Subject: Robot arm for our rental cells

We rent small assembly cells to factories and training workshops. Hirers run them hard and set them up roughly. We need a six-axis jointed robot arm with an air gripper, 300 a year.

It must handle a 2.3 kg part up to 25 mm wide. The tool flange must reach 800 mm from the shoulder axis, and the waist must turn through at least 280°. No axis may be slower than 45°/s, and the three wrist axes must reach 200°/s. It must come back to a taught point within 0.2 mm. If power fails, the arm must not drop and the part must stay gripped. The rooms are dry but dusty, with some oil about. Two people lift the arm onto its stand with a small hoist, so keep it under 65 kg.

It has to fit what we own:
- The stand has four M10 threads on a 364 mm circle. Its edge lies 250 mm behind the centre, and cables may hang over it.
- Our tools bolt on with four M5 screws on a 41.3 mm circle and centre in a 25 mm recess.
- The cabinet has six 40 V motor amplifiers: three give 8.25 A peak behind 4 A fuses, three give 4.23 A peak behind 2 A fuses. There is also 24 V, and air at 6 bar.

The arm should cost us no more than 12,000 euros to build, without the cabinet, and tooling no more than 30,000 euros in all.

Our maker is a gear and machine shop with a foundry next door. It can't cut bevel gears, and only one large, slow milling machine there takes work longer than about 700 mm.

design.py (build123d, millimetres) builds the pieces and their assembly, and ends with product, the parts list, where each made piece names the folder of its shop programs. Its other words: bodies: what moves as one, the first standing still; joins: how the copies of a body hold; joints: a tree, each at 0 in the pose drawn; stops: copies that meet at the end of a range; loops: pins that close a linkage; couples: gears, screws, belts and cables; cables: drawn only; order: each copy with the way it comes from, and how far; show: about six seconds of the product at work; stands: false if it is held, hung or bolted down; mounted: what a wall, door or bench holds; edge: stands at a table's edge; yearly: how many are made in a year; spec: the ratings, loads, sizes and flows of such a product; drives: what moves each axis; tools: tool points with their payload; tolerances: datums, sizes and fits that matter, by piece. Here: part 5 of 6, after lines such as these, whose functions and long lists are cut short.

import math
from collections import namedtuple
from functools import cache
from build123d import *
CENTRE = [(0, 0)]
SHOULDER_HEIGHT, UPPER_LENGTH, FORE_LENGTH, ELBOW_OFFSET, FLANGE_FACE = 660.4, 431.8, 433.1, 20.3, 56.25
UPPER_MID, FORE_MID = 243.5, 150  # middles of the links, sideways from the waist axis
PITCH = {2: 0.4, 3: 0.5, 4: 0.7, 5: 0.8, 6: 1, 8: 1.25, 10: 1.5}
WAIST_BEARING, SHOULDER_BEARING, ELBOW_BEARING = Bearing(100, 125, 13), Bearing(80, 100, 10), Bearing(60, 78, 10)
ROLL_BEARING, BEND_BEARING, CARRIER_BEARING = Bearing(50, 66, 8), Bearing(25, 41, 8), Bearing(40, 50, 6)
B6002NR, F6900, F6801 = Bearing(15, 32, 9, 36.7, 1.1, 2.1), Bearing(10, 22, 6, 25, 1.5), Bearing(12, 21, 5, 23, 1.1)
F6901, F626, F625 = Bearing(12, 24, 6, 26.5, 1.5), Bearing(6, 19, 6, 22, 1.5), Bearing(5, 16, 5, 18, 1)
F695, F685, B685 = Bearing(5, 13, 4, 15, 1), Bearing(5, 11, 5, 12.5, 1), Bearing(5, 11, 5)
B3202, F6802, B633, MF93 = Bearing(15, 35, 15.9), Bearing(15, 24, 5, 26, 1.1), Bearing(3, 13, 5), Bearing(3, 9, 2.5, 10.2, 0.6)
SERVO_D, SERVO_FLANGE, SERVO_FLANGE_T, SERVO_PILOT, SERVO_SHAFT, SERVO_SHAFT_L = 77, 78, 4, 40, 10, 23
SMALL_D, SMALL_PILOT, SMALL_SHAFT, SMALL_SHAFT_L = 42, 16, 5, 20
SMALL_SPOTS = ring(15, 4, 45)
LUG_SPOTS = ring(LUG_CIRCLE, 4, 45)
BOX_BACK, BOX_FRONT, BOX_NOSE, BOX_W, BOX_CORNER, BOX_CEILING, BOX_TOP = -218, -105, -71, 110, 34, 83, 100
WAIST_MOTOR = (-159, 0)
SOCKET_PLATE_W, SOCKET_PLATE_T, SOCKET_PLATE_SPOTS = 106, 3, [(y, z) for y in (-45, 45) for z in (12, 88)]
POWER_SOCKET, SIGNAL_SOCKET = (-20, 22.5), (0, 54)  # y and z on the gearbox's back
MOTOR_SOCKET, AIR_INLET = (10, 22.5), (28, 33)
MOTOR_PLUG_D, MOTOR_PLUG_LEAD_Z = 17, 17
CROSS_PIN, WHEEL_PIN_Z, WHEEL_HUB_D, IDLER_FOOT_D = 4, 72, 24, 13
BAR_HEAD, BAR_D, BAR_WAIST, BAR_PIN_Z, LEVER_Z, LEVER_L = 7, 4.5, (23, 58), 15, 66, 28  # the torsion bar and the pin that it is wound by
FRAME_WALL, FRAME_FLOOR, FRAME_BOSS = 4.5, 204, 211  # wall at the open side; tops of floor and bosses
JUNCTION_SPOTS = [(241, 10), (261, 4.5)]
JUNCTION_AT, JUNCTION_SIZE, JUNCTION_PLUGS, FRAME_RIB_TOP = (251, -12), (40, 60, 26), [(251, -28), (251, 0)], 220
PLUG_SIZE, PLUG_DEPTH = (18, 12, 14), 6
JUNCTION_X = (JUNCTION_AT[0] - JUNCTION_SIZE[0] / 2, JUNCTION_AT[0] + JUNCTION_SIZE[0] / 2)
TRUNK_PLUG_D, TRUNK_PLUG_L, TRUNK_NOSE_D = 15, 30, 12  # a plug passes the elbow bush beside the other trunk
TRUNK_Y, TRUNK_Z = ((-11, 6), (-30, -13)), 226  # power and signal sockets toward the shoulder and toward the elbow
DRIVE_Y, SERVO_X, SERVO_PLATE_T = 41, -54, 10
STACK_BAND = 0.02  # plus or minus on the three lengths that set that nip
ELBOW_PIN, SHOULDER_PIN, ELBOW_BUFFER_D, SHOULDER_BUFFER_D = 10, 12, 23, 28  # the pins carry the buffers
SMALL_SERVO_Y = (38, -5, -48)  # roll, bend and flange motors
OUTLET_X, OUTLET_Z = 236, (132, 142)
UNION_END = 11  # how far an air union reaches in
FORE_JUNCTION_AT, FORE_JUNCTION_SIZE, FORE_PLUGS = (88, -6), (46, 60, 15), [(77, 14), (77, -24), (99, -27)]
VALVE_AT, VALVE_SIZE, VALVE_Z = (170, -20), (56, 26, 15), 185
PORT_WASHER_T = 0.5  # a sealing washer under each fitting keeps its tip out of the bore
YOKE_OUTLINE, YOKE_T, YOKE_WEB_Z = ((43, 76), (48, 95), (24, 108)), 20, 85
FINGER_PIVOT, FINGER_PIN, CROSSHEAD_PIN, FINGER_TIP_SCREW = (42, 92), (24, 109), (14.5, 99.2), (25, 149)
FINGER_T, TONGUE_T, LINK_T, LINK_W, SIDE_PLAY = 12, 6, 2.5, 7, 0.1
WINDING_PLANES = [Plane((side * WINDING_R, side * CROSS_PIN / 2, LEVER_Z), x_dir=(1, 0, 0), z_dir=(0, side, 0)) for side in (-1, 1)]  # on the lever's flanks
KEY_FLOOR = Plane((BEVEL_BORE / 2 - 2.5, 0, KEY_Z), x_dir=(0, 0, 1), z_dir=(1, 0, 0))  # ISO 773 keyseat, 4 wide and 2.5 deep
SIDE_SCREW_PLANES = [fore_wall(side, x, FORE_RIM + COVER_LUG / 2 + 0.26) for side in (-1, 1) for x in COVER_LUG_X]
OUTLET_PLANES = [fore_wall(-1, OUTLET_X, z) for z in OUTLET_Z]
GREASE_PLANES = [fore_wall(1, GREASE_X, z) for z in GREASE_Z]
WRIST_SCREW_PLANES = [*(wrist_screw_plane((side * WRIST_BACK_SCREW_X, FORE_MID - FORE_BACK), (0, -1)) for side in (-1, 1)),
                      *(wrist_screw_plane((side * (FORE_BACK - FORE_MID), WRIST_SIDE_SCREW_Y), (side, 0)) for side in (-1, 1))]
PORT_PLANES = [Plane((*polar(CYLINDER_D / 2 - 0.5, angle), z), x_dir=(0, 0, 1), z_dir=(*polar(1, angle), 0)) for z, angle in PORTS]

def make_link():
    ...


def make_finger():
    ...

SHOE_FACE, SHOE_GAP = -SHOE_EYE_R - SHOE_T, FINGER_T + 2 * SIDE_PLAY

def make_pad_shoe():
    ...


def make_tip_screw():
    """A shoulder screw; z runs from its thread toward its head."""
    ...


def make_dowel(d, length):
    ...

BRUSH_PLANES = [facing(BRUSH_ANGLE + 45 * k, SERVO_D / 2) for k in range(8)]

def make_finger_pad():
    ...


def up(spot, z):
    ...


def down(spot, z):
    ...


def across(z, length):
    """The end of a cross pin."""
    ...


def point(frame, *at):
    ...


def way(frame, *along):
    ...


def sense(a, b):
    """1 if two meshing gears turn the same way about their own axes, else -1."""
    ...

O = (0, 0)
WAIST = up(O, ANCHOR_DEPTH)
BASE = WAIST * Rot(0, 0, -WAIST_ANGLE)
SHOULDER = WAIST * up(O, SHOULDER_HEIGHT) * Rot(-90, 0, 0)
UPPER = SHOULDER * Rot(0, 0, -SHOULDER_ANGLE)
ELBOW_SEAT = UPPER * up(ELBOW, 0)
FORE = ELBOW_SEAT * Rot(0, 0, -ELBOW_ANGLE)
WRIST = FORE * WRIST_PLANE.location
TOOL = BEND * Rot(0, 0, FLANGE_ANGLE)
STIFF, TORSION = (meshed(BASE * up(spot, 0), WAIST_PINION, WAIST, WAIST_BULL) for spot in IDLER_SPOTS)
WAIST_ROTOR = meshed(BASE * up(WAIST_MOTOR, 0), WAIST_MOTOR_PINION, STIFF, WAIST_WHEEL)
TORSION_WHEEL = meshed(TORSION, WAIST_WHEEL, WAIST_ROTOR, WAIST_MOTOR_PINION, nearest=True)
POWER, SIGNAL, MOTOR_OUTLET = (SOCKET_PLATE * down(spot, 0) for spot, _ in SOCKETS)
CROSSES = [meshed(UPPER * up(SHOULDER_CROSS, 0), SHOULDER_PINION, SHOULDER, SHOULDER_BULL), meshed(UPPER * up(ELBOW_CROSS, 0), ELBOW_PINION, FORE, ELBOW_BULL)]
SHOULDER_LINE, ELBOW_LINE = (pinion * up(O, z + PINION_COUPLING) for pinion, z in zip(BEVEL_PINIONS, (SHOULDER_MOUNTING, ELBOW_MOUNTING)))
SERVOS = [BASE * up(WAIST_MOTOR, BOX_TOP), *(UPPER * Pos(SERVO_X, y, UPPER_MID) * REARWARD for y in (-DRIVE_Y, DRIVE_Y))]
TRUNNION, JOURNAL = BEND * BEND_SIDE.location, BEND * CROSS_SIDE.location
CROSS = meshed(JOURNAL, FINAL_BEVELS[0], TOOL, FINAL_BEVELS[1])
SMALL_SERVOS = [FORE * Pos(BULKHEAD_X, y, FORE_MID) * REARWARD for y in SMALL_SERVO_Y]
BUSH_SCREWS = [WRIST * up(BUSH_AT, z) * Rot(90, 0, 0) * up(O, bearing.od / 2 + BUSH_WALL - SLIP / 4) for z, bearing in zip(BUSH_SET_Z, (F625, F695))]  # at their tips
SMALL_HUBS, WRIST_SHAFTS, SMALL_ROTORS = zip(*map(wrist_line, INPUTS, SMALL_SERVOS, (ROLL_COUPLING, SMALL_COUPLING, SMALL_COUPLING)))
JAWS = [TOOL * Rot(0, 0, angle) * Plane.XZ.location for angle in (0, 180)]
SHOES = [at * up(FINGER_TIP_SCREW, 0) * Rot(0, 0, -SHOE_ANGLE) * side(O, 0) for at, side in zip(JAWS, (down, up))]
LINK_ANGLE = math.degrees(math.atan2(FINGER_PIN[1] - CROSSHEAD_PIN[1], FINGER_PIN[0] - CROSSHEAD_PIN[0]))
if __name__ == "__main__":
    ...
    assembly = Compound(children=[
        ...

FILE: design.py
        *[at * make_finger() for at in JAWS],  # Finger
        *[at * make_pad_shoe() for at in SHOES],  # Pad shoe
        *[at * make_finger_pad() for at in SHOES],  # Finger pad
        *[at * up(O, -SHOE_GAP / 2) * make_tip_screw() for at in SHOES],  # Tip screw
        *[at * up(FINGER_PIVOT, -YOKE_T / 2) * make_dowel(5, 20) for at in JAWS],  # Finger pivot
        *[at * up(CROSSHEAD_PIN, z) * Rot(0, 0, LINK_ANGLE) * make_link() for at in JAWS for z in (-TONGUE_T / 2 - SIDE_PLAY - LINK_T, TONGUE_T / 2 + SIDE_PLAY)],  # Link
        *[at * up(p, -FINGER_T / 2) * make_dowel(3, 12) for at in JAWS for p in (CROSSHEAD_PIN, FINGER_PIN)],  # Link pin
    ])


# ---- The product
# The foundry ages the castings to T6. 42CrMo4 is cut as sold, at 30 HRC; only the four lightly loaded spur gears of the flange drive stay so.
CASTING, ALLOY, HARD_ALLOY, SHEET_ALLOY = "aluminium A356", "aluminium 6061-T6", "aluminium 7075-T6", "aluminium 5052-H32"
STEEL, GEAR_STEEL, CASE_STEEL, SHAFTING = "steel C45", "alloy steel 42CrMo4", "case-hardening steel 16MnCr5", "hardened shaft steel"
WELD_STEEL, PLATE_STEEL, STAINLESS = "structural steel S355", "mild steel S235", "stainless steel 303"
GREY, PALE, BLACK, SLATE = "#6c7372 paint", "#e6e6df paint", "#1c1e1f anodised aluminium", "#6a6f70 anodised aluminium"
LARGE_SERVO = "brushed DC servo motor 40 V, 0.26 N m/A, 8.25 A peak, with 24 V spring brake 2.3 N m, 250-line encoder and geared potentiometer"
SMALL_SERVO = "brushed DC servo motor 40 V, 0.09 N m/A, 4.23 A peak, with 24 V spring brake 0.2 N m, 250-line encoder and geared potentiometer"
NEEDLE_BEARING = "drawn cup needle bearing HK0808, 8 x 12 x 8"
AXES = ("waist", "shoulder", "elbow", "roll", "bend", "flange", "grip")
BEARINGS = {  # name and grams
    WAIST_BEARING: ("ball bearing 61820-2Z, 100 x 125 x 13", 306),
    SHOULDER_BEARING: ("angular-contact ball bearing 71816-B, 80 x 100 x 10", 150),
    ELBOW_BEARING: ("angular-contact ball bearing 71812-B, 60 x 78 x 10", 104),
    ROLL_BEARING: ("sealed four-point ball bearing J05008XP0, 50 x 66 x 8", 72),
    BEND_BEARING: ("sealed four-point ball bearing J02508XP0, 25 x 41 x 8", 40),
    B6002NR: ("ball bearing 6002-2Z-NR with snap ring, 15 x 32 x 9", 32),
    F6900: ("flanged ball bearing F6900-2Z, 10 x 22 x 6", 11),
    CARRIER_BEARING: ("ball bearing 61708-2RS, 40 x 50 x 6", 23),
    F6901: ("flanged ball bearing F6901-2Z, 12 x 24 x 6", 13),
    F6801: ("flanged ball bearing F6801-2Z, 12 x 21 x 5", 7),
    F626: ("flanged ball bearing F626-2Z, 6 x 19 x 6", 9),
    F625: ("flanged ball bearing F625-2Z, 5 x 16 x 5", 5.5),
    F695: ("flanged ball bearing F695-2Z, 5 x 13 x 4", 3),
    F685: ("flanged ball bearing F685-2Z, 5 x 11 x 5", 2.2),
    B685: ("ball bearing 685-2Z, 5 x 11 x 5", 1.9),
    B3202: ("double-row angular-contact ball bearing 3202-2Z, 15 x 35 x 15.9", 66),
    F6802: ("flanged ball bearing F6802-2Z, 15 x 24 x 5", 8),
    B633: ("ball bearing 633-2Z, 3 x 13 x 5", 3.3),
    MF93: ("flanged ball bearing MF93, 3 x 9 x 2.5", 0.8),
}
COPIES = {
    "Anchor bolt": 4, "Anchor washer": 4, "Closing screw": 10, "Closing dowel": 4, "Stop washer": 2, "Waist stop pin": 2, "Stop buffer": 2,
    "Socket plate screw": 4, "Socket screw": 8, "Saddle": 3, "Saddle screw": 6, "Wheel set screw": 2, "Idler foot bearing outer ring": 2,
    "Idler foot bearing inner ring": 2, "Idler head bearing outer ring": 2, "Idler head bearing inner ring": 2, "Waist gear screw": 6,
    "Waist bearing outer ring": 2, "Waist bearing inner ring": 2, "Servo brake": 3, "Servo stator": 3, "Servo encoder": 3, "Servo potentiometer": 3,
    "Servo brush cap": 24, "Servo rotor": 3, "Servo screw": 12, "Neck screw": 6, "Cap screw": 3, "Shoulder stop screw": 2, "Shoulder screw": 6,
    "Shoulder bearing outer ring": 2, "Shoulder bearing inner ring": 2, "Housing screw": 7, "Gear cover screw": 6, "Inner cover screw": 13,
    "Outer cover screw": 13, "Motor plate screw": 2, "Motor plate dowel": 2, "Large coupling hub": 6, "Pinion block": 2, "Block screw": 4,
    "Pinion bearing outer ring": 4, "Pinion bearing inner ring": 4, "Wheel shim": 2, "Key": 2, "Wheel washer": 3, "Wheel screw": 3, "Cartridge screw": 6,
    "Cross foot bearing outer ring": 2, "Cross foot bearing inner ring": 2, "Cross bearing outer ring": 2, "Cross bearing inner ring": 2, "Junction screw": 2, "Arm motor plug": 2,
    "Power trunk plug": 2, "Signal trunk plug": 2, "Elbow bearing outer ring": 2, "Elbow bearing inner ring": 2, "Retainer screw": 4,
    "Elbow screw": 6, "Elbow stop screw": 2, "Cover lug": 4, "Side screw": 4, "Grease screw": 2, "Forearm cover screw": 5, "Access screw": 5, "Bulkhead screw": 2,
    "Valve screw": 4, "Wrist motor plug": 3, "Air outlet": 2, "Small stator": 3, "Small brake": 3, "Small encoder": 3, "Small potentiometer": 3, "Small rotor": 3,
    "Small servo screw": 12, "Wrist drive shaft": 3, "Roll coupling hub": 4, "Small coupling hub": 8, "Roll retainer screw": 4,
    "Input plate screw": 3, "Input plate dowel": 2, "Wrist screw": 4, "Input bearing outer ring": 4, "Input bearing inner ring": 4, "Bracket dowel": 2,
    "Sun bearing outer ring": 2, "Sun bearing inner ring": 2, "Bush set screw": 2, "Bend buffer": 2, "Roll gear screw": 4, "Roll gear dowel": 2,
    "Wrist bevel pinion": 2, "Needle bearing cup": 2, "Needle bearing needles": 2, "Hub bearing outer ring": 2, "Hub bearing inner ring": 2,
    "Cheek screw": 4, "Cheek dowel": 4, "Wrist bevel ring": 2, "Bend ring screw": 4, "Cross ring screw": 4, "Carrier cap screw": 2, "Journal screw": 2,
    "Gripper screw": 4, "Bore seal": 2, "Port washer": 2, "Port fitting": 2, "Yoke screw": 2, "Finger": 2, "Pad shoe": 2, "Finger pad": 2, "Tip screw": 2,
    "Finger pivot": 2, "Link": 4, "Link pin": 4,
}


def made(name, material, finish):
    return {name: {"folder": name.lower().replace(" ", "_"), "material": material, "finish": finish}}


def unit(name, material, finish, grams, **more):
    return {"bought": name, "material": material, "finish": finish, "grams": grams, **more}


def hardened_pin(d, length):
    return unit(f"hardened dowel pin ISO 8734 {d} x {length}", "hardened steel", "ground steel", round(0.00616 * d * d * length, 1))


def shim(sizes, grams):
    return unit(f"shim ring {sizes}", "spring steel", "steel", grams)


def race_of(bearing):
    name, grams = BEARINGS[bearing]
    return unit(name, "bearing steel", "ground steel", grams / 2)


def thread(male, size, spots, z0, z1):
    return [{"male": male, "d": size, "pitch": PITCH[size], "from": [*spot, z0], "to": [*spot, z1]} for spot in spots]


def close_length(datum, face):
    """Holds a face to its distance from a datum face; each is given by a radius about the shoulder axis and its z."""
    return {"datums": [[-datum[0], 0, datum[1]]], "features": [{"at": [-face[0], 0, face[1]], "place": STACK_BAND}]}


def every(*names):
    """All copies of the pieces named; a name with a number is that copy alone."""
    return [copy for name in names for copy in ([name] if name[-1].isdigit() else [f"{name}-{k + 1}" for k in range(COPIES.get(name, 1))])]


def joined(name, how, *hosts):
    """Each copy of a piece with its host; one host may stand for all."""
    return [[copy, hosts[k % len(hosts)], how] for k, copy in enumerate(every(name)) if hosts[k % len(hosts)]]


def hinge(name, on, frame, z=0, moves=None, **more):
    return {"name": name, "type": "hinge", "on": on, "moves": moves or name, "at": point(frame, 0, 0, z), "axis": way(frame, 0, 0, 1), **more}


def axis(name, on, moves, frame, limits, posed):
    held = {other: 0 for other in AXES if other != name}  # the controller holds the other axes meanwhile
    return hinge(name, on, frame, moves=moves, range=[round(limit - posed, 1) for limit in limits], after=held)


def geared(follows, drive, frame, gear, mate_frame, mate, *between):
    return {"follows": follows, "drive": drive, "ratio": sense(frame, mate_frame) * mate.teeth / gear.teeth, "between": every(*between)}


def in_line(follows, drive, hub, first):
    return {"follows": follows, "drive": drive, "ratio": 1, "between": [f"{hub}-{first + 1}", f"{hub}-{first}"]}


SHOULDER_AXIS, ELBOW_AXIS, ROLL_AXIS = SHOULDER * down(O, 190), ELBOW_SEAT * down(O, 225), WRIST * down(O, 46)  # raising a link counts as positive


def laid(d, finish, *corners):
    """A cable along corners (body, frame, x, y, z), each rounded to a little over three diameters."""
    spots, through = [point(*corner[1:]) for corner in corners], []
    legs = [(b - a).normalized() for a, b in zip(spots, spots[1:])]
    for corner, spot, before, after in zip(corners, spots, legs[:1] + legs, legs + legs[-1:]):
        back = 3.2 * d * math.tan(math.radians(before.get_angle(after)) / 2)
        through += [[corner[0], spot - before * back, before], [corner[0], spot + after * back, after]] if back > 0.5 else [[corner[0], spot, after]]
    return {"d": d, "finish": finish, "through": through}


def hanging(d, finish, first, last, *spots):
    """A free loop through spots (body, point) that leaves along first and arrives along last."""
    at = [Vector(spot) for _, spot in spots]
    ways = [first, *(((b - a).normalized() + (c - b).normalized()).normalized() for a, b, c in zip(at, at[1:], at[2:])), last]
    return {"d": d, "finish": finish, "through": [[body, spot, along] for (body, _), spot, along in zip(spots, at, ways)]}


def on(body, frame, *spots):
    return [(body, frame, *spot) for spot in spots]


def up_the_column(lane):
    """Under the waist gear, up the tube, along the barrel and through the shoulder hub; it twists on both axes."""
    return [*on("base", BASE, (0, lane, 13), (0, lane, 100)), *on("shoulder", WAIST, (lane, 0, 520), (lane, 0, SHOULDER_HEIGHT)), *on("upper arm", UPPER, (0, lane + 6, 180), (0, lane + 6, 226))]


def through_the_elbow(y, lane):
    """Past the elbow's bevel wheel and down its hub, where it twists."""
    return [*on("upper arm", UPPER, (360, y, 276), (UPPER_LENGTH - 3, lane, 276)), *on("forearm", FORE, (-3, lane, 198), (-3, lane, 176.5))]


def gripper_hose(outlet, port, spots):
    outlet, port = FORE * outlet.location, TOOL * port.location * up(O, PORT_WASHER_T)
    loop = [("forearm" if k < len(spots) - 3 else "flange", point(WAIST, *spot)) for k, spot in enumerate(spots)]
    return hanging(5.5, HOSE, way(outlet, 0, 0, 1), way(port, 0, 0, -1), ("forearm", point(outlet, 0, 0, 3)), *loop, ("flange", point(port, 0, 0, 3)))


SHEATH, SCREENED, HOSE = "black rubber", "grey plastic", "#e4e6e0 plastic"
SOCKET_END, LEAD_X, LEAD_Y = BOX_BACK - SOCKET_PLATE_T + 9, WAIST_MOTOR[0] - SERVO_D / 2 - 3.5, -11
MOTOR_PLUG_X, TRUNK_X = BOX_BACK - SOCKET_PLATE_T - MOTOR_PLUG_LEAD_Z, (JUNCTION_X[0] - TRUNK_PLUG_L, JUNCTION_X[1] + TRUNK_PLUG_L)
ARM_PLUG_Z, FORE_PLUG_Z = FRAME_BOSS + JUNCTION_SIZE[2] + PLUG_SIZE[2] - PLUG_DEPTH, VALVE_Z - FORE_JUNCTION_SIZE[2] + PLUG_DEPTH - PLUG_SIZE[2]
FORE_JUNCTION_X = (FORE_JUNCTION_AT[0] - FORE_JUNCTION_SIZE[0] / 2, FORE_JUNCTION_AT[0] + FORE_JUNCTION_SIZE[0] / 2)
VALVE_X = (VALVE_AT[0] - VALVE_SIZE[0] / 2, VALVE_AT[0] + VALVE_SIZE[0] / 2)
HOSE_LOOPS = ([(555, 108, 492), (510, 86, 486), (465, 78, 445), (449, 78, 391), (464, 78, 337), (472, 72, 294), (445, 62, 245), (416, 50, 193), (443, 42, 163), (487, 38, 191), (505, 42, 235), (509, 56, 280)],
              [(561, 114, 488), (516, 92, 480), (473, 82, 442), (456, 80, 391), (470, 78, 338), (478, 72, 294), (452, 62, 244), (423, 52, 192), (449, 48, 159), (496, 42, 188), (524, 40, 240), (524, 52, 276)])

# Rails, all from the cabinet, whose stop button cuts the motor rails and so lets the brakes close:
#   motors 40 V, 8.25 A peak (4 A fuse) for each of axes 1-3 and 4.23 A (2 A fuse) for each of axes 4-6, from six amplifiers;
#   six brakes 24 V 2 A and the gripper valve 24 V 0.05 A, from the arm-power relay and a hand output; encoders and potentiometers 5 V 0.6 A.
# The power plug feeds the black trunk (motors, brakes, valve) and earths the base through its socket's shell; the signal plug feeds
# the grey one (encoders and potentiometers, to the servo boards). Both also feed the motor socket beside them, where the waist servo plugs in.
# The trunks plug into the arm junction, as do the shoulder and elbow servos and the two trunks of the forearm junction, which serves the three
# wrist servos and the valve. Each trunk is threaded plug first: up the column and through the shoulder, or from the forearm through the elbow.
# Air follows them from the inlet to the valve, which exhausts into the forearm. Without power the valve grips, and the inlet keeps the air in.
CABLES = [
    hanging(18, SHEATH, way(POWER, 0, 0, 1), way(BASE, -0.3, 0, -1), ("base", point(POWER, 0, 0, 41)), *(("base", point(BASE, x, POWER_SOCKET[0], z)) for x, z in ((-318, -12), (-357, -88)))),
    hanging(22, SHEATH, Vector(0, 0, -1), way(BASE, -0.3, 0, -1), ("base", point(BASE, -300, 0, 27)), ("base", point(BASE, -303, 0, 0))),
    *(hanging(1.8, "white plastic", way(BASE, -1, 0, 0.9 * lift), Vector(0, 0, -1), ("base", point(BASE, BOX_BACK - SOCKET_PLATE_T - 38, y, 54 + 6 * lift)),
              ("base", point(BASE, -291 - 8 * lift, 1.2 * y, 60 + 17 * lift)), ("base", point(BASE, -300 - 6 * lift, y / 2.5, 27))) for lift in (-0.7, 0.2, 1) for y in (-14, -5, 5, 14)),
    laid(5, SHEATH, *on("base", BASE, (MOTOR_PLUG_X, MOTOR_SOCKET[0] + MOTOR_PLUG_D, MOTOR_SOCKET[1]), (MOTOR_PLUG_X, 63, MOTOR_SOCKET[1]), (LEAD_X, 63, 70),
                        (LEAD_X, 63, BOX_TOP + 8), (LEAD_X, LEAD_Y, BOX_TOP + 8), (LEAD_X, LEAD_Y, BOX_TOP + 96), (WAIST_MOTOR[0] - 36, LEAD_Y, BOX_TOP + 110))),
    laid(7, SHEATH, *on("base", BASE, (SOCKET_END, -20, 18), (-198, -20, 18), (-160, -15, 13), (-140, -7.5, 13)), *up_the_column(-7.5),
         *on("upper arm", UPPER, (171, -1.5, TRUNK_Z), (193, TRUNK_Y[0][0], TRUNK_Z), (TRUNK_X[0], TRUNK_Y[0][0], TRUNK_Z))),
    laid(6, SCREENED, *on("base", BASE, (SOCKET_END, 14, 54), (-193, 14, 54), (-181, 14, 13), (-157, 14, 13), (-135, 0, 13)), *up_the_column(0),
         *on("upper arm", UPPER, (TRUNK_X[0], TRUNK_Y[0][1], TRUNK_Z))),
    *(laid(6, finish, *on("upper arm", UPPER, (TRUNK_X[1], y, TRUNK_Z), (TRUNK_X[1] + 11, y, TRUNK_Z)), *through_the_elbow(y, lane), *on("forearm", FORE, (FORE_JUNCTION_X[0], lane, 176.5)))
      for finish, y, lane in zip((SHEATH, SCREENED), TRUNK_Y[1], (-6.5, 0))),

    laid(4, HOSE, *on("base", BASE, (BOX_BACK + UNION_END - 4, *AIR_INLET), (-198, *AIR_INLET), (-175, 20, 13), (-156, 20, 13), (-134, 6, 13)), *up_the_column(6),
         *on("upper arm", UPPER, (169, 12, TRUNK_Z), (197, 13, 242), (285, 13, 242)), *through_the_elbow(-6.5, 5.5),
         *on("forearm", FORE, (30, 5.5, 176.5), (55, 30, 176.5), (115, 30, 176.5), (127, -12, 176.5), (VALVE_X[0], -12, 176.5))),
    *(laid(5, SHEATH, *on("upper arm", UPPER, (*plug, ARM_PLUG_Z), (*plug, 275), (0, side * 104, 275), (SERVO_X - 120, side * 104, 262), (SERVO_X - 120, side * (DRIVE_Y + 34), 262)))
      for plug, side in zip(JUNCTION_PLUGS, (-1, 1))),
    *(laid(3.5, SHEATH, *on("forearm", FORE, (*plug, FORE_PLUG_Z), (*plug, 119), (35, lane, 119), (-10, lane, 119), (-80, y, 117), (-96, y, FORE_MID - SMALL_D / 2)))
      for plug, lane, y in zip(FORE_PLUGS, (24, -16, -30), SMALL_SERVO_Y)),
    laid(3, SHEATH, *on("forearm", FORE, (FORE_JUNCTION_X[1], -26, 177), (VALVE_X[0], -26, 177))),
    *(laid(4, HOSE, *on("forearm", FORE, (x, VALVE_AT[1] - VALVE_SIZE[1] / 2, 177), (x, -62, 177), (x + 24, -62, z + 1), (208, -43, z - 2)),
           *on("forearm", FORE * plane.location, (0, 0, -25), (0, 0, 4 - UNION_END))) for plane, x, z in zip(OUTLET_PLANES, (150, 158), OUTLET_Z)),
    *(gripper_hose(*ends) for ends in zip(OUTLET_PLANES, PORT_PLANES, HOSE_LOOPS)),
]


def put(frame, sign, *names, travel=150):
    """One step for each name or list of names, coming in along the frame's z from that side."""
    return [{"put": name if isinstance(name, list) else [name] if name[0] == "@" else every(name), "from": way(frame, 0, 0, sign), "travel": travel} for name in names]


def each(name, frame, planes, travel=30):
    """One step for each copy, along the z of its own plane."""
    return [step for copy, plane in zip(every(name), planes) for step in put(frame * plane.location, 1, copy, travel=travel)]


def rings(name, *numbers):
    return [f"{name} {which} ring-{k}" for k in numbers or (1,) for which in ("outer", "inner")]


def group(name, first, *steps):
    return {"group": name, "steps": [{"put": first if isinstance(first, list) else every(first)}, *steps]}


def slid(name, *moves):
    return {"put": [name], "path": list(moves)}


def brush_caps(k):
    return every("Servo brush cap")[len(BRUSH_PLANES) * (k - 1):len(BRUSH_PLANES) * k]


def servo(k):
    return [f"Servo {part}-{k}" for part in ("brake", "stator", "encoder", "potentiometer", "rotor")] + brush_caps(k)


def small_servo(k):
    return [f"Small {part}-{k}" for part in ("stator", "brake", "encoder", "potentiometer", "rotor")]


def arm_drive(k, name, *shaft):
    """Goes in after its bull gear. The cartridge sets the spur mesh and the block follows it, before the bevel wheel covers the cartridge's screws."""
    return [*(slid(part, way(UPPER, 4.5, 0, 0), way(UPPER, 0, 0, 100)) for part in (*shaft, f"@{name.lower()} block")),
            *put(UPPER, 1, f"@{name.lower()} cartridge", every("Cartridge screw")[3 * k - 3 : 3 * k], every("Block screw")[2 * k - 2 : 2 * k],
                 f"Wheel shim-{k}", f"{name} bevel wheel", f"Wheel washer-{k}", f"Wheel screw-{k}")]


BASE_STEPS = [
    group("tube", "Upper journal", *put(WAIST, -1, "Waist tube", "Lower journal", "Waist gear dowel")),
    group("shoulder", "Shoulder", *put(SHOULDER, 1, "Shoulder dowel"), *put(WAIST, -1, "Neck dowel", "@tube", "Neck screw", rings("Waist bearing", 2), travel=600)),
    group("stiff shaft", "Stiff shaft", *put(WAIST, 1, "Waist wheel"), *put(STIFF * across(0, 0), 1, "Wheel pin")),
    group("torsion shaft", "Torsion shaft", *put(WAIST, -1, "Torsion bar"), *put(WAIST, 1, "Torsion wheel"), *put(TORSION * across(0, 0), 1, "Bar pin", "Lever pin"),
          *each("Wheel set screw", TORSION_WHEEL, WINDING_PLANES)),
    group("sockets", "Socket plate", *put(POWER, 1, "Power socket", "Signal socket", "Motor socket", "Socket screw")),
    group("gearbox", "Gearbox", *put(BASE, -1, every("Closing dowel-3", "Closing dowel-4"), rings("Idler head bearing", 1, 2), "@stiff shaft", "@torsion shaft"),
          *put(POWER, 1, "Air inlet", "@sockets", "Socket plate screw")),
    *(group(f"waist stop {k}", f"Waist stop pin-{k}", *put(WAIST, -1, f"Stop buffer-{k}")) for k in (1, 2)),
    group("waist gear", "Waist gear", *put(WAIST, 1, "@waist stop 2"), *put(WAIST, -1, "Stop washer-2", "Stop screw")),
    group("closing plate", "Closing plate", *put(BASE, 1, rings("Idler foot bearing", 1, 2), every("Saddle")[:2], every("Saddle screw")[:4], "Pinion post"),
          *put(BASE, -1, "Post screw"), *put(BASE, 1, rings("Post bearing"))),
    group("waist motor", servo(1), *put(BASE, -1, "Motor pinion"), *put(WAIST_ROTOR * Rot(0, 90, 0), 1, "Pinion set screw")),
    {"put": ["Column-1"]},
    *put(BASE, -1, "@waist stop 1"),
    *put(BASE, 1, "Stop washer-1", "Stop bolt", "@shoulder", travel=600),
    *put(BASE, -1, every("Closing dowel-1", "Closing dowel-2"), rings("Waist bearing", 1)),
    *put(POWER, 1, "@gearbox"),
    *put(BASE, -1, "@waist gear", "Waist gear screw", "@closing plate", "Closing screw"),
    *put(BASE, 1, "@waist motor", every("Servo screw")[:4]),
    *(slid(f"{name}-{k + 1}", way(BASE, 0, 0, 70), way(BASE, *spot, 0)) for name in ("Anchor washer", "Anchor bolt") for k, spot in enumerate(LUG_SPOTS)),
]
# A hub or shaft is pressed into its first bearing while an anvil still reaches that inner ring; the second goes in under a ram that bears on both rings.
UPPER_ARM_STEPS = [
    group("shoulder bearings", "Bearing housing", *put(UPPER, 1, rings("Shoulder bearing", 1)), *put(UPPER, -1, "Shoulder hub"),
          *put(UPPER, 1, "Shoulder spacer", rings("Shoulder bearing", 2))),
    group("shoulder gear", "Shoulder gear", *put(UPPER, 1, "Shoulder stop"), *put(UPPER, -1, "Shoulder stop screw")),
    group("upper arm", "Upper arm frame", *put(UPPER, 1, rings("Elbow bearing", 1)),
          *put(UPPER, -1, "Elbow hub", "Shoulder buffer pin", "Elbow buffer pin", "Inner cover", "Inner cover screw", "Shoulder buffer", "Elbow buffer"),
          *put(UPPER, 1, "Elbow spacer", rings("Elbow bearing", 2), "Elbow retainer", "Retainer screw", "Arm junction"),
          *put(UPPER, -1, "Junction screw", "@shoulder bearings", "Housing screw", "@shoulder gear", "Gear cover", "Gear cover screw")),
    group("arm motors", "Motor plate", *put(SERVOS[1], 1, servo(2), servo(3), every("Servo screw")[4:], travel=200), *put(SERVOS[1], -1, "Large coupling hub-2", "Large coupling hub-6")),
    group("elbow shaft", "Elbow drive shaft", *put(ELBOW_LINE, -1, "Large coupling hub-4"), *put(ELBOW_LINE, 1, "Large coupling hub-5")),
    *(group(f"{name.lower()} block", f"Pinion block-{k}", *put(ELBOW_LINE, -1, rings("Pinion bearing", 2 * k - 1), f"{name} bevel pinion"),
            *put(ELBOW_LINE, 1, rings("Pinion bearing", 2 * k), f"Large coupling hub-{2 * k - 1}")) for k, name in ((1, "Shoulder"), (2, "Elbow"))),
    *(group(f"{name.lower()} cross shaft", f"{name} cross shaft", *put(UPPER, 1, rings("Cross foot bearing", k), spacer))
      for k, name, spacer in ((1, "Shoulder", "Shoulder cross spacer"), (2, "Elbow", "Cross spacer"))),
    *(group(f"{name} cartridge", sleeve, *put(UPPER, -1, f"@{name} cross shaft"), *put(UPPER, 1, rings("Cross bearing", k)), *put(CROSSES[k - 1] * KEY_FLOOR.location, 1, f"Key-{k}"))
      for k, name, sleeve in ((1, "shoulder", "Shoulder cartridge"), (2, "elbow", "Cartridge"))),
    *put(UPPER, 1, "@upper arm", "Shoulder clamp ring", "Shoulder screw", "Shoulder bush", "Saddle-3", every("Saddle screw")[4:], "Motor plate dowel", "@arm motors", "Motor plate screw"),
    *arm_drive(1, "Shoulder"),
]
WRIST_STEPS = [
    group("cross wheel", "Cross hub", *put(CROSS, -1, "Final bevel pinion", "Wrist bevel ring-2", "Cross ring screw", rings("Carrier bearing"))),
    group("bend carrier", "Bend carrier", *put(TOOL, 1, rings("Flange bearing"), "Tool flange"),
          *put(TOOL, -1, "Flange spacer", rings("Final wheel bearing"), "Flange shim", "Final bevel wheel", "Wheel washer-3", "Wheel screw-3", "Carrier cap", "Carrier cap screw"),
          *put(CROSS, 1, "Journal dowel", "Carrier journal", "Journal screw", "Journal shim", "@cross wheel", "Cross shim", rings("Cheek bearing"), "Cross cheek"),
          *put(TRUNNION, 1, "Bend ring dowel", "Wrist bevel ring-1", "Bend ring screw", "Bend shim", rings("Bend bearing"), "Bend cheek")),
    group("roll housing", "Roll hub", *put(WRIST, 1, rings("Hub bearing", 1, 2), rings("Bend tip bearing"), "Roll gear dowel"),
          *put(WRIST, -1, every("Needle bearing cup", "Needle bearing needles"), "Wrist bevel pinion", "Cheek dowel", "Bend buffer", "@bend carrier"), *put(WRIST, 1, "Cheek screw")),
    group("roll idler", "Roll shaft", *put(WRIST, 1, "Roll wheel", rings("Roll shaft bearing"))),
    group("bend input", "Bend input", *put(WRIST, -1, rings("Sleeve bearing")), *put(WRIST, 1, rings("Sleeve end bearing"))),
    group("sun", "Rear sun", *put(WRIST, -1, "Front sun"), *put(WRIST, 1, rings("Sun bearing", 1))),
    group("tip bracket", "Tip bracket", *put(WRIST, 1, "Bracket dowel", rings("Roll tip bearing"))),
    group("input plate", "Input plate", *put(WRIST, -1, rings("Input bearing", 1, 3), "@sun", "Rear bush", "Roll input", "Flange input"),
          *put(WRIST, 1, rings("Sun bearing", 2), "Sun circlip", "@bend input", rings("Input bearing", 2, 4)),
          *put(WRIST, -1, "@roll idler", "@tip bracket", "Bracket screw"), *put(BUSH_SCREWS[1], 1, "Bush set screw-2")),
    group("wrist", "Wrist base", *put(WRIST, -1, rings("Roll bearing"), "Roll retainer", "Roll retainer screw", "@roll housing"),
          *put(WRIST, 1, "Front bush", rings("Roll pinion bearing"), "Roll gear", "Roll gear screw", "Bend wheel", "Flange wheel", "Input plate dowel",
               "@input plate", "Input plate screw"), *put(BUSH_SCREWS[0], 1, "Bush set screw-1")),
]
WRIST_HUBS = every("Roll coupling hub", "Small coupling hub")
FOREARM_STEPS = [
    group("wrist motors", "Bulkhead", *put(SMALL_SERVOS[0], 1, small_servo(1), small_servo(2), small_servo(3)), *put(SMALL_SERVOS[0], -1, "Small servo screw")),
    *(group(f"wrist shaft {k + 1}", f"Wrist drive shaft-{k + 1}", *put(at, -1, WRIST_HUBS[4 * k + 1], WRIST_HUBS[4 * k]),
            *put(at, 1, *WRIST_HUBS[4 * k + 2 : 4 * k + 4])) for k, at in enumerate(WRIST_SHAFTS)),
    group("elbow gear", "Elbow gear", *put(FORE, 1, "Elbow stop"), *put(FORE, -1, "Elbow stop screw")),
    group("forearm", "Forearm shell", *put(FORE, -1, "Valve", "Forearm junction", "Valve screw", "@wrist motors", "Wrist motor plug"), *put(FORE, 1, "Bulkhead screw", "Elbow dowel", "@elbow gear"),
          *put(FORE * OUTLET_PLANES[0].location, 1, "Air outlet"), *(slid(f"@wrist shaft {k + 1}", way(FORE, 11.5, 0, 0), way(at, 0, 0, -360)) for k, at in enumerate(WRIST_SHAFTS)),
          *put(WRIST, -1, "@wrist"), *each("Wrist screw", WRIST, WRIST_SCREW_PLANES)),
    group("forearm cover", "Forearm cover", *put(FORE, 1, "Cover lug")),
    *put(FORE, -1, "@forearm"),
    *put(FORE, 1, "Elbow clamp ring", "Elbow screw", "Elbow bush"),
    *arm_drive(2, "Elbow", "@elbow shaft"),
    *(slid(f"{name} trunk plug-{k}", way(UPPER, side * (PLUG_DEPTH + 2), 0, 0), way(UPPER, 0, 0, 100)) for k, side in ((1, -1), (2, 1)) for name in ("Power", "Signal")),
    *put(FORE, 1, "Arm motor plug", "Outer cover", "Outer cover screw"),
    *put(FORE, -1, "@forearm cover", "Forearm cover screw", "Access plate", "Access screw", "Shoulder cap", "Cap screw", "Name plate"),
    *each("Side screw", FORE, SIDE_SCREW_PLANES),
    *each("Grease screw", FORE, GREASE_PLANES),
]
GRIPPER_STEPS = [
    group("piston", "Piston", *put(TOOL, -1, "Bore seal-2")),
    group("plug", "Cylinder plug", *put(TOOL, 1, "Bore seal-1")),
    group("right link", "Link-1", *put(JAWS[0], 1, every("Link pin")[:2])),
    group("left link", "Link-3", *put(JAWS[1], 1, every("Link pin")[2:])),
    group("fingers", "Crosshead", *put(JAWS[0], -1, "@right link"), *put(JAWS[0], 1, "Finger-1", "Link-2"), *put(JAWS[1], -1, "@left link"), *put(JAWS[1], 1, "Finger-2", "Link-4")),
    group("gripper", "Gripper cylinder", *put(TOOL, -1, "Rod seal", "@piston", "@plug"), *put(TOOL, 1, "Yoke", "Yoke screw", "@fingers", "Crosshead screw"), *put(JAWS[0], -1, "Finger pivot")),
    *put(TOOL, 1, "@gripper", "Gripper screw"),
    *(group(f"shoe {k + 1}", f"Pad shoe-{k + 1}", *put(at * across(0, 0), -1, f"Finger pad-{k + 1}")) for k, at in enumerate(SHOES)),
    *(slid(f"@shoe {k + 1}", way(at, -8, 0, 0), way(TOOL, 0, 0, 40)) for k, at in enumerate(SHOES)),
    *put(SHOES[0], 1, "Tip screw", travel=30),
    *(group(f"port {k + 1}", f"Port fitting-{k + 1}", *put(TOOL * plane.location, -1, f"Port washer-{k + 1}")) for k, plane in enumerate(PORT_PLANES)),
    *(slid(f"@port {k + 1}", way(TOOL * plane.location, 0, 0, 40)) for k, plane in enumerate(PORT_PLANES)),
    *put(POWER, 1, "Waist motor plug", "Power plug", "Signal plug"),
]


def move(seconds, *values):
    return {"move": dict(zip(AXES, values)), "seconds": seconds}


product = {
    "name": "Six-axis jointed robot arm with air gripper",
    "yearly": 300,
    "pieces": {
        **made("Column", CASTING, GREY),
        **made("Closing plate", ALLOY, "aluminium"),
        **made("Gearbox", CASTING, GREY),
        "Anchor bolt": {"bought": "ISO4017 M10x50", "finish": "zinc steel"},
        "Anchor washer": unit("large washer ISO 7093 M10", "steel", "zinc steel", 12),
        "Closing screw": {"bought": "ISO10642 M5x20"},
        "Closing dowel": {"bought": "ISO2338 5x16"},
        "Stop bolt": {"bought": "ISO4017 M10x25", "finish": "zinc steel"},
        "Stop washer": {"bought": "ISO7089 M10"},
        **made("Waist stop pin", STEEL, "blackened steel"),
        "Stop buffer": unit("urethane sleeve 15.6 x 32 x 9, 95 Shore A", "TPU", "#c8862d rubber", 6.5),
        **made("Socket plate", PLATE_STEEL, "blackened steel"),
        "Socket plate screw": {"bought": "ISO10642 M4x10", "finish": "blackened steel"},
        "Power socket": unit("keyed circular socket, 19 ways, 10 A, square flange", "aluminium", "dark grey paint", 22),
        "Power plug": unit("keyed circular plug with cable clamp, 19 ways, 10 A", "aluminium", "aluminium", 38),
        "Signal socket": unit("keyed rectangular socket, 50 ways, 3 A", "PBT", "black plastic", 30),
        "Signal plug": unit("keyed rectangular plug, 50 ways, 3 A", "PBT", "light grey plastic", 32),
        "Motor socket": unit("keyed circular socket, 12 ways, 10 A, oval flange", "aluminium", "dark grey paint", 9),
        "Waist motor plug": unit("keyed circular angle plug, 12 ways, 10 A", "PA6", "black plastic", 8),
        "Socket screw": {"bought": "ISO7380 M3x5"},
        "Air inlet": unit("bulkhead hose barb union M5 with non-return valve, hoses 3 and 2.5 mm", "brass", "brass", 2, threads=thread(True, 5, CENTRE, 0, -5)),
        "Saddle": unit("two-hole cable saddle 20 x 9", "PA6", "white plastic", 1),
        "Saddle screw": {"bought": "ISO7380 M3x8"},
        **made("Stiff shaft", CASE_STEEL, "steel"),
        **made("Torsion shaft", CASE_STEEL, "steel"),
        **made("Waist wheel", CASE_STEEL, "steel"),
        "Wheel pin": hardened_pin(CROSS_PIN, WHEEL_HUB_D),
        **made("Torsion wheel", CASE_STEEL, "steel"),
        **made("Torsion bar", GEAR_STEEL, "steel"),
        "Bar pin": hardened_pin(CROSS_PIN, 12),
        "Lever pin": hardened_pin(CROSS_PIN, LEVER_L),
        "Wheel set screw": {"bought": "ISO4026 M4x6"},
        "Idler foot bearing outer ring": race_of(F6900),
        "Idler foot bearing inner ring": race_of(F6900),
        "Idler head bearing outer ring": race_of(F6900),
        "Idler head bearing inner ring": race_of(F6900),
        **made("Motor pinion", CASE_STEEL, "steel"),
        "Pinion set screw": {"bought": "ISO4026 M5x6"},
        **made("Pinion post", STEEL, "blackened steel"),
        "Post screw": {"bought": "ISO10642 M8x20"},
        "Post bearing outer ring": race_of(F626),
        "Post bearing inner ring": race_of(F626),
        **made("Waist gear", GEAR_STEEL, "steel"),
        "Waist gear screw": {"bought": "ISO4762 M6x16"},
        "Waist gear dowel": {"bought": "ISO2338 6x16"},
        "Stop screw": {"bought": "ISO4017 M10x16"},
        **made("Waist tube", WELD_STEEL, "steel"),
        **made("Lower journal", WELD_STEEL, "steel"),
        **made("Upper journal", WELD_STEEL, "steel"),
        "Waist bearing outer ring": race_of(WAIST_BEARING),
        "Waist bearing inner ring": race_of(WAIST_BEARING),
        "Servo brake": unit(LARGE_SERVO, "steel", "blackened steel", 450),
        "Servo stator": unit(LARGE_SERVO, "steel", "#6f7576 steel", 1600, inside="black plastic"),
        "Servo brush cap": unit(LARGE_SERVO, "bakelite", "black plastic", 0.4),
        "Servo encoder": unit(LARGE_SERVO, "aluminium", "black paint", 180),
        "Servo potentiometer": unit(LARGE_SERVO, "aluminium", "chrome", 50),
        "Servo rotor": unit(LARGE_SERVO, "steel", "steel", 800),
        "Servo screw": {"bought": "ISO4762 M5x12"},
        **made("Shoulder", CASTING, PALE),
        "Neck screw": {"bought": "ISO4762 M6x20"},
        "Neck dowel": {"bought": "ISO2338 6x16"},
        **made("Shoulder cap", SHEET_ALLOY, PALE),
        **made("Name plate", SHEET_ALLOY, PALE),
        "Cap screw": {"bought": "ISO7380 M4x10", "finish": "zinc steel"},
        **made("Shoulder gear", GEAR_STEEL, "steel"),
        "Shoulder dowel": {"bought": "ISO2338 8x16"},
        **made("Shoulder stop", ALLOY, "aluminium"),
        "Shoulder stop screw": {"bought": "ISO10642 M6x16"},
        **made("Shoulder hub", STEEL, "blackened steel"),
        **made("Shoulder clamp ring", STEEL, "blackened steel"),
        "Shoulder bush": unit("ribbed push-in cable bush, hole 38, bore 34.5", "PA6", "black plastic", 2),
        "Shoulder screw": {"bought": "ISO4762 M8x55"},
        "Shoulder bearing outer ring": race_of(SHOULDER_BEARING),
        "Shoulder bearing inner ring": race_of(SHOULDER_BEARING),
        **made("Shoulder spacer", STEEL, "blackened steel"),
        **made("Bearing housing", ALLOY, "aluminium"),
        "Housing screw": {"bought": "ISO4762 M6x20"},
        **made("Gear cover", CASTING, PALE),
        "Gear cover screw": {"bought": "ISO4762 M4x30", "finish": "zinc steel"},
        **made("Upper arm frame", CASTING, PALE),
        **made("Inner cover", SHEET_ALLOY, PALE),
        **made("Outer cover", SHEET_ALLOY, PALE),
        "Inner cover screw": {"bought": "ISO7380 M4x10", "finish": "zinc steel"},
        "Outer cover screw": {"bought": "ISO7380 M4x10", "finish": "zinc steel"},
        "Shoulder buffer pin": {"bought": "ISO2338 12x32"},
        "Elbow buffer pin": hardened_pin(ELBOW_PIN, 32),
        "Shoulder buffer": unit("urethane sleeve 11.6 x 28 x 10, 95 Shore A", "TPU", "#c8862d rubber", 6),
        "Elbow buffer": unit("urethane sleeve 9.6 x 23 x 12, 95 Shore A", "TPU", "#c8862d rubber", 5),
        **made("Motor plate", ALLOY, "aluminium"),
        "Motor plate screw": {"bought": "ISO4762 M5x30"},
        "Motor plate dowel": {"bought": "ISO2338 4x16"},
        "Large coupling hub": unit("flexible jaw coupling 25, clamp hub, bore 10, 9 N m", "aluminium", "aluminium", 18),
        **made("Elbow drive shaft", SHAFTING, "steel"),
        **made("Pinion block", ALLOY, "aluminium"),
        "Block screw": {"bought": "ISO4762 M5x20"},
        "Pinion bearing outer ring": race_of(F6900),
        "Pinion bearing inner ring": race_of(F6900),
        "Shoulder bevel pinion": unit("bevel pinion shaft, module 1, 12 teeth, hardened and lapped", "case-hardened steel", "steel", 62),
        "Elbow bevel pinion": unit("bevel pinion shaft, module 0.8, 14 teeth, hardened and lapped", "case-hardened steel", "steel", 60),
        "Shoulder bevel wheel": unit("bevel gear, module 1, 111 teeth, hardened and lapped", "case-hardened steel", "steel", 511),
        "Elbow bevel wheel": unit("bevel gear, module 0.8, 101 teeth, hardened and lapped", "case-hardened steel", "steel", 263),
        **made("Shoulder cross shaft", CASE_STEEL, "steel"),
        **made("Elbow cross shaft", CASE_STEEL, "steel"),
        **made("Shoulder cross spacer", STEEL, "blackened steel"),
        **made("Cross spacer", STEEL, "blackened steel"),
        "Wheel shim": shim("DIN 988 15 x 21 x 1", 1.3),
        "Key": unit("parallel key ISO 773 A 4 x 4 x 12", "steel", "steel", 1.4),
        "Wheel washer": unit("large washer ISO 7093 M5", "steel", "zinc steel", 1.5),
        "Wheel screw": {"bought": "ISO7380 M5x10"},
        **made("Shoulder cartridge", STEEL, "blackened steel"),
        **made("Cartridge", STEEL, "blackened steel"),
        "Cartridge screw": {"bought": "ISO4762 M4x12"},
        "Cross foot bearing outer ring": race_of(B3202),
        "Cross foot bearing inner ring": race_of(B3202),
        "Cross bearing outer ring": race_of(B6002NR),
        "Cross bearing inner ring": race_of(B6002NR),
        "Arm junction": unit("harness junction block with two 12-way motor sockets and four trunk sockets, 10 A", "PA6", "black plastic", 55,
                             threads=thread(False, 4, JUNCTION_SPOTS, FRAME_BOSS, FRAME_BOSS + 13)),
        "Junction screw": {"bought": "ISO7380 M4x25", "finish": "zinc steel"},
        "Arm motor plug": unit("keyed motor plug, 12 ways, 10 A", "PA6", "white plastic", 5),
        "Power trunk plug": unit("keyed push-pull plug, 16 ways, 6 A", "PA6", "black plastic", 8),
        "Signal trunk plug": unit("keyed push-pull plug, 26 ways, 2 A", "PA6", "grey plastic", 8),
        "Elbow bearing outer ring": race_of(ELBOW_BEARING),
        "Elbow bearing inner ring": race_of(ELBOW_BEARING),
        **made("Elbow spacer", STEEL, "blackened steel"),
        **made("Elbow retainer", PLATE_STEEL, "blackened steel"),
        "Retainer screw": {"bought": "ISO4762 M4x12"},
        **made("Elbow hub", STEEL, "blackened steel"),
        **made("Elbow gear", GEAR_STEEL, "steel"),
        **made("Elbow clamp ring", STEEL, "blackened steel"),
        "Elbow bush": unit("ribbed push-in cable bush, hole 27, bore 23.5", "PA6", "black plastic", 1),
        "Elbow screw": {"bought": "ISO4762 M6x60"},
        "Elbow dowel": {"bought": "ISO2338 6x14"},
        **made("Elbow stop", ALLOY, "aluminium"),
        "Elbow stop screw": {"bought": "ISO10642 M6x16"},
        **made("Forearm shell", CASTING, PALE),
        **made("Forearm cover", SHEET_ALLOY, PALE),
        **made("Cover lug", ALLOY, "aluminium"),
        "Side screw": {"bought": "ISO7380 M4x10", "finish": "zinc steel"},
        "Grease screw": {"bought": "ISO7380 M5x6", "finish": "zinc steel"},
        "Forearm cover screw": {"bought": "ISO7380 M4x10", "finish": "zinc steel"},
        **made("Access plate", SHEET_ALLOY, PALE),
        "Access screw": unit("button head screw M2 x 3", "steel", "blackened steel", 0.15, threads=thread(True, 2, CENTRE, 0, -3)),
        **made("Bulkhead", ALLOY, "aluminium"),
        "Bulkhead screw": {"bought": "ISO10642 M4x20"},
        "Valve": unit("miniature pneumatic solenoid valve 5/2 with spring return, 24 V DC 1 W, push-in ports", "aluminium", "dark grey paint", 55),
        "Forearm junction": unit("harness junction block with three 12-way sockets and two trunk leads, 10 A", "PA6", "black plastic", 40),
        "Valve screw": {"bought": "ISO4762 M3x20"},
        "Wrist motor plug": unit("keyed motor plug, 12 ways, 10 A", "PA6", "white plastic", 5),
        "Air outlet": unit("bulkhead hose barb union M5, hoses 3 and 2.5 mm", "brass", "brass", 2, threads=thread(True, 5, CENTRE, 0, -5)),
        "Small stator": unit(SMALL_SERVO, "steel", "blackened steel", 310, threads=thread(False, 3, SMALL_SPOTS, 0, 6)),
        "Small brake": unit(SMALL_SERVO, "steel", "blackened steel", 120),
        "Small encoder": unit(SMALL_SERVO, "aluminium", "black paint", 40),
        "Small potentiometer": unit(SMALL_SERVO, "aluminium", "chrome", 15),
        "Small rotor": unit(SMALL_SERVO, "steel", "steel", 160),
        "Small servo screw": {"bought": "ISO4762 M3x12"},
        **made("Wrist drive shaft", SHAFTING, "steel"),
        "Roll coupling hub": unit("six-beam flexible coupling 19 x 28, clamp hubs, bore 5, 5.3 N m, 7 degrees", "aluminium", "aluminium", 8),
        "Small coupling hub": unit("six-beam flexible coupling 16 x 25, clamp hubs, bore 5, 3.4 N m, 5 degrees", "aluminium", "aluminium", 5),
        **made("Wrist base", ALLOY, BLACK),
        **made("Roll retainer", ALLOY, BLACK),
        "Roll retainer screw": {"bought": "ISO10642 M3x8", "finish": "blackened steel"},
        **made("Input plate", ALLOY, "aluminium"),
        "Input plate screw": {"bought": "ISO10642 M4x20"},
        "Input plate dowel": {"bought": "ISO2338 3x10"},
        "Wrist screw": {"bought": "ISO10642 M4x12", "finish": "zinc steel"},
        **made("Roll input", CASE_STEEL, "steel"),
        **made("Bend input", CASE_STEEL, "steel"),
        **made("Flange input", GEAR_STEEL, "steel"),
        "Input bearing outer ring": race_of(F695),
        "Input bearing inner ring": race_of(F695),
        **made("Front sun", GEAR_STEEL, "steel"),
        **made("Rear sun", GEAR_STEEL, "steel"),
        "Sun bearing outer ring": race_of(F6802),
        "Sun bearing inner ring": race_of(F6802),
        "Sun circlip": unit("shaft circlip DIN 471 15 x 1, groove 14.3 x 1.1", "spring steel", "blackened spring steel", 0.7),
        "Sleeve bearing outer ring": race_of(B685),
        "Sleeve bearing inner ring": race_of(B685),
        "Sleeve end bearing outer ring": race_of(F685),
        "Sleeve end bearing inner ring": race_of(F685),
        "Bend tip bearing outer ring": race_of(B633),
        "Bend tip bearing inner ring": race_of(B633),
        **made("Tip bracket", STEEL, "blackened steel"),
        "Bracket screw": {"bought": "ISO10642 M4x16"},
        "Bracket dowel": {"bought": "ISO2338 3x12"},
        "Roll tip bearing outer ring": race_of(MF93),
        "Roll tip bearing inner ring": race_of(MF93),
        **made("Roll shaft", CASE_STEEL, "steel"),
        **made("Roll wheel", CASE_STEEL, "steel"),
        "Roll pinion bearing outer ring": race_of(F625),
        "Roll pinion bearing inner ring": race_of(F625),
        "Roll shaft bearing outer ring": race_of(F695),
        "Roll shaft bearing inner ring": race_of(F695),
        **made("Front bush", STEEL, "blackened steel"),
        **made("Rear bush", STEEL, "blackened steel"),
        "Bush set screw": {"bought": "ISO4026 M3x4", "finish": "blackened steel"},
        "Roll bearing outer ring": race_of(ROLL_BEARING),
        "Roll bearing inner ring": race_of(ROLL_BEARING),
        **made("Roll hub", HARD_ALLOY, BLACK),
        **made("Bend buffer", "rubber PU", "black rubber"),
        **made("Roll gear", CASE_STEEL, "steel"),
        "Roll gear screw": {"bought": "ISO10642 M3x12"},
        "Roll gear dowel": hardened_pin(3, 12),
        "Wrist bevel pinion": unit("bevel pinion shaft, module 0.6, 12 teeth, hardened and lapped", "case-hardened steel", "steel", 11),
        "Needle bearing cup": unit(NEEDLE_BEARING, "bearing steel", "ground steel", 1.35),
        "Needle bearing needles": unit(NEEDLE_BEARING, "bearing steel", "ground steel", 1.35),
        "Hub bearing outer ring": race_of(F695),
        "Hub bearing inner ring": race_of(F695),
        **made("Bend wheel", CASE_STEEL, "steel"),
        **made("Flange wheel", GEAR_STEEL, "steel"),
        **made("Bend cheek", ALLOY, BLACK),
        **made("Cross cheek", ALLOY, BLACK),
        "Cheek screw": {"bought": "ISO10642 M4x12"},
        "Cheek dowel": {"bought": "ISO2338 3x8"},
        **made("Bend carrier", HARD_ALLOY, SLATE),
        "Bend bearing outer ring": race_of(BEND_BEARING),
        "Bend bearing inner ring": race_of(BEND_BEARING),
        "Bend shim": shim("DIN 988 25 x 35 x 0.5", 1.8),
        "Wrist bevel ring": unit("bevel ring gear, module 0.6, 113 teeth, hardened and lapped", "case-hardened steel", "steel", 124),
        "Bend ring screw": {"bought": "ISO10642 M3x8"},
        "Bend ring dowel": {"bought": "ISO2338 3x10"},
        **made("Carrier journal", STEEL, "blackened steel"),
        "Journal screw": {"bought": "ISO4762 M3x10"},
        "Journal dowel": {"bought": "ISO2338 3x10"},
        "Journal shim": shim("40 x 43 x 0.2", 0.3),
        **made("Cross hub", STEEL, "blackened steel"),
        "Cross ring screw": {"bought": "ISO10642 M3x8"},
        "Final bevel pinion": unit("bevel pinion shaft, module 0.7, 13 teeth, hardened and lapped", "case-hardened steel", "blackened steel", 8),
        "Carrier bearing outer ring": race_of(CARRIER_BEARING),
        "Carrier bearing inner ring": race_of(CARRIER_BEARING),
        "Cross shim": shim("DIN 988 6 x 12 x 0.5", 0.3),
        "Cheek bearing outer ring": race_of(F626),
        "Cheek bearing inner ring": race_of(F626),
        **made("Carrier cap", ALLOY, SLATE),
        "Carrier cap screw": {"bought": "ISO4762 M3x10", "finish": "blackened steel"},
        **made("Tool flange", GEAR_STEEL, "blackened steel"),
        "Final bevel wheel": unit("bevel gear, module 0.7, 72 teeth, hardened and lapped", "case-hardened steel", "steel", 61),
        "Flange shim": shim("DIN 988 12 x 18 x 0.2", 0.2),
        "Final wheel bearing outer ring": race_of(F6901),
        "Final wheel bearing inner ring": race_of(F6901),
        **made("Flange spacer", STEEL, "blackened steel"),
        "Flange bearing outer ring": race_of(F6801),
        "Flange bearing inner ring": race_of(F6801),
        **made("Gripper cylinder", ALLOY, BLACK),
        **made("Cylinder plug", ALLOY, BLACK),
        "Gripper screw": {"bought": "ISO4762 M5x8", "finish": "blackened steel"},
        **made("Piston", STAINLESS, "stainless steel"),
        "Bore seal": {"bought": "ORING 23.5x1.5"},
        "Rod seal": {"bought": "ORING 7.5x1.5"},
        "Port washer": unit("soft aluminium sealing washer M3, 3.1 x 5 x 0.5", "aluminium", "aluminium", 0.02),
        "Port fitting": unit("hose barb fitting M3, hose 3 mm", "brass", "nickel", 1, threads=thread(True, 3, CENTRE, 0, -2.5)),
        **made("Yoke", ALLOY, BLACK),
        "Yoke screw": {"bought": "ISO10642 M3x8"},
        **made("Crosshead", STEEL, "blackened steel"),
        "Crosshead screw": {"bought": "ISO4762 M3x12"},
        **made("Finger", ALLOY, BLACK),
        **made("Pad shoe", STEEL, "blackened steel"),
        "Finger pad": unit("self-adhesive grip pad 17.5 x 16 x 1.5", "rubber NBR", "black rubber", 0.5),
        "Tip screw": unit("precision shoulder screw 3 x 15, M2", "stainless steel", "stainless steel", 1.2, threads=thread(True, 2, CENTRE, 0, -2.6)),
        "Finger pivot": {"bought": "ISO2338 5x20"},
        **made("Link", PLATE_STEEL, "blackened steel"),
        "Link pin": {"bought": "ISO2338 3x12"},
    },
    "bodies": {
        "base": every("Column", "Closing plate", "Gearbox", "Anchor bolt", "Anchor washer", "Closing screw", "Closing dowel", "Stop bolt", "Stop washer-1",
            "Waist stop pin-1", "Stop buffer-1", "Socket plate", "Socket plate screw", "Motor socket", "Waist motor plug", "Pinion post", "Post screw", "Post bearing outer ring",
            "Power socket", "Power plug", "Signal socket", "Signal plug", "Socket screw", "Air inlet", "Saddle-1", "Saddle-2",
            "Saddle screw-1", "Saddle screw-2", "Saddle screw-3", "Saddle screw-4", "Idler foot bearing outer ring", "Idler head bearing outer ring",
            "Waist bearing outer ring", "Servo brake-1", "Servo stator-1", "Servo encoder-1", "Servo potentiometer-1", "Servo screw-1",
            "Servo screw-2", "Servo screw-3", "Servo screw-4", *brush_caps(1)),
        "upper arm": every("Saddle-3", "Saddle screw-5", "Saddle screw-6", "Servo brake-2", "Servo brake-3", "Servo stator-2", "Servo stator-3", "Servo encoder-2",
            "Servo encoder-3", "Servo potentiometer-2", "Servo potentiometer-3", "Servo screw-5", "Servo screw-6", "Servo screw-7", "Servo screw-8", *brush_caps(2), *brush_caps(3),
            "Servo screw-9", "Servo screw-10", "Servo screw-11", "Servo screw-12", "Shoulder bearing outer ring", "Shoulder spacer",
            "Bearing housing", "Housing screw", "Gear cover", "Gear cover screw", "Upper arm frame", "Inner cover", "Outer cover",
            "Inner cover screw", "Outer cover screw", "Shoulder buffer pin", "Elbow buffer pin", "Shoulder buffer", "Elbow buffer", "Motor plate",
            "Motor plate screw", "Motor plate dowel", "Pinion block", "Block screw", "Pinion bearing outer ring", "Shoulder cartridge", "Cartridge", "Cartridge screw",
            "Cross foot bearing outer ring", "Cross bearing outer ring", "Arm junction", "Junction screw", "Arm motor plug", "Elbow bearing outer ring", "Elbow spacer",
            "Elbow retainer", "Retainer screw", "Power trunk plug", "Signal trunk plug"),
        "stiff shaft": every("Stiff shaft", "Waist wheel", "Wheel pin", "Idler foot bearing inner ring-1", "Idler head bearing inner ring-1"),
        "torsion shaft": every("Torsion shaft", "Torsion wheel", "Torsion bar", "Bar pin", "Lever pin", "Wheel set screw",
            "Idler foot bearing inner ring-2", "Idler head bearing inner ring-2"),
        "waist rotor": every("Motor pinion", "Pinion set screw", "Servo rotor-1", "Post bearing inner ring"),
        "shoulder": every("Waist gear", "Waist gear screw", "Waist gear dowel", "Waist tube", "Lower journal", "Upper journal",
            "Waist bearing inner ring", "Shoulder", "Neck screw", "Neck dowel", "Shoulder cap", "Cap screw", "Shoulder gear", "Shoulder dowel",
            "Shoulder stop", "Shoulder stop screw", "Shoulder hub", "Shoulder clamp ring", "Shoulder bush", "Shoulder screw",
            "Shoulder bearing inner ring", "Name plate", "Waist stop pin-2", "Stop buffer-2", "Stop washer-2", "Stop screw"),
        "shoulder rotor": every("Servo rotor-2", "Large coupling hub-2"),
        "elbow rotor": every("Servo rotor-3", "Large coupling hub-6"),
        "shoulder pinion": every("Large coupling hub-1", "Pinion bearing inner ring-1", "Pinion bearing inner ring-2", "Shoulder bevel pinion"),
        "elbow pinion": every("Large coupling hub-3", "Pinion bearing inner ring-3", "Pinion bearing inner ring-4", "Elbow bevel pinion"),
        "elbow shaft": every("Large coupling hub-4", "Large coupling hub-5", "Elbow drive shaft"),

        "shoulder cross shaft": every("Shoulder bevel wheel", "Shoulder cross shaft", "Wheel shim-1", "Key-1", "Wheel washer-1", "Wheel screw-1", "Cross foot bearing inner ring-1",
            "Shoulder cross spacer", "Cross bearing inner ring-1"),
        "elbow cross shaft": every("Elbow bevel wheel", "Elbow cross shaft", "Wheel shim-2", "Key-2", "Wheel washer-2", "Wheel screw-2", "Cross foot bearing inner ring-2",
            "Cross spacer", "Cross bearing inner ring-2"),
        "flange": every("Wheel washer-3", "Wheel screw-3", "Tool flange", "Final bevel wheel", "Flange shim", "Final wheel bearing inner ring", "Flange spacer",
            "Flange bearing inner ring", "Gripper cylinder", "Cylinder plug", "Gripper screw", "Bore seal-1", "Rod seal", "Port washer", "Port fitting", "Yoke", "Yoke screw", "Finger pivot"),
        "forearm": every("Elbow bearing inner ring", "Elbow hub", "Elbow gear", "Elbow clamp ring", "Elbow bush", "Elbow screw", "Elbow dowel", "Elbow stop",
            "Elbow stop screw", "Forearm shell", "Forearm cover", "Cover lug", "Side screw", "Forearm cover screw", "Access plate", "Access screw",
            "Bulkhead", "Bulkhead screw", "Valve", "Forearm junction", "Valve screw", "Wrist motor plug", "Air outlet", "Small stator",
            "Small brake", "Small encoder", "Small potentiometer", "Small servo screw", "Wrist base", "Roll retainer", "Roll retainer screw", "Input plate",
            "Input plate screw", "Input plate dowel", "Wrist screw", "Input bearing outer ring", "Roll shaft bearing outer ring",
            "Roll pinion bearing outer ring", "Front bush", "Rear bush", "Bush set screw", "Roll bearing outer ring", "Grease screw",
            "Sun bearing outer ring", "Tip bracket", "Bracket screw", "Bracket dowel", "Roll tip bearing outer ring"),
        "roll rotor": every("Small rotor-1", "Roll coupling hub-4"),
        "bend rotor": every("Small rotor-2", "Small coupling hub-4"),
        "flange rotor": every("Small rotor-3", "Small coupling hub-8"),
        "roll shaft": every("Wrist drive shaft-1", "Roll coupling hub-2", "Roll coupling hub-3"),
        "bend shaft": every("Wrist drive shaft-2", "Small coupling hub-2", "Small coupling hub-3"),
        "flange shaft": every("Wrist drive shaft-3", "Small coupling hub-6", "Small coupling hub-7"),
        "roll input": every("Roll coupling hub-1", "Roll input", "Input bearing inner ring-1", "Input bearing inner ring-2", "Roll tip bearing inner ring"),
        "bend coupling": every("Small coupling hub-1"),
        "flange input": every("Small coupling hub-5", "Flange input", "Input bearing inner ring-3", "Input bearing inner ring-4"),
        "bend input": every("Bend input", "Bend tip bearing inner ring", "Sleeve bearing inner ring", "Sleeve end bearing inner ring"),
        "front sun": every("Front sun"),
        "rear sun": every("Rear sun", "Sun bearing inner ring", "Sun circlip", "Sleeve bearing outer ring", "Sleeve end bearing outer ring"),
        "roll idler": every("Roll shaft", "Roll wheel", "Roll pinion bearing inner ring", "Roll shaft bearing inner ring"),
        "roll housing": every("Roll bearing inner ring", "Roll hub", "Bend buffer", "Roll gear", "Roll gear screw", "Roll gear dowel", "Hub bearing outer ring", "Bend cheek",
            "Cross cheek", "Cheek screw", "Cheek dowel", "Bend bearing outer ring", "Cheek bearing outer ring", "Needle bearing cup", "Bend tip bearing outer ring"),
        "bend idler": every("Wrist bevel pinion-1", "Needle bearing needles-1", "Hub bearing inner ring-1", "Bend wheel"),
        "flange idler": every("Wrist bevel pinion-2", "Needle bearing needles-2", "Hub bearing inner ring-2", "Flange wheel"),
        "bend carrier": every("Bend carrier", "Bend bearing inner ring", "Wrist bevel ring-1", "Bend ring screw", "Bend ring dowel", "Carrier bearing inner ring",
            "Bend shim", "Carrier cap", "Carrier cap screw", "Final wheel bearing outer ring", "Flange bearing outer ring",
            "Carrier journal", "Journal screw", "Journal dowel", "Journal shim"),
        "cross wheel": every("Wrist bevel ring-2", "Carrier bearing outer ring"),
        "final pinion": every("Cross hub", "Cross ring screw", "Final bevel pinion", "Cross shim", "Cheek bearing inner ring"),
        "piston": every("Piston", "Bore seal-2", "Crosshead", "Crosshead screw"),
        "right finger": every("Finger-1"),
        "right shoe": every("Pad shoe-1", "Finger pad-1", "Tip screw-1"),
        "left finger": every("Finger-2"),
        "left shoe": every("Pad shoe-2", "Finger pad-2", "Tip screw-2"),
        "right links": every("Link-1", "Link-2", "Link pin-1", "Link pin-2"),
        "left links": every("Link-3", "Link-4", "Link pin-3", "Link pin-4"),
    },
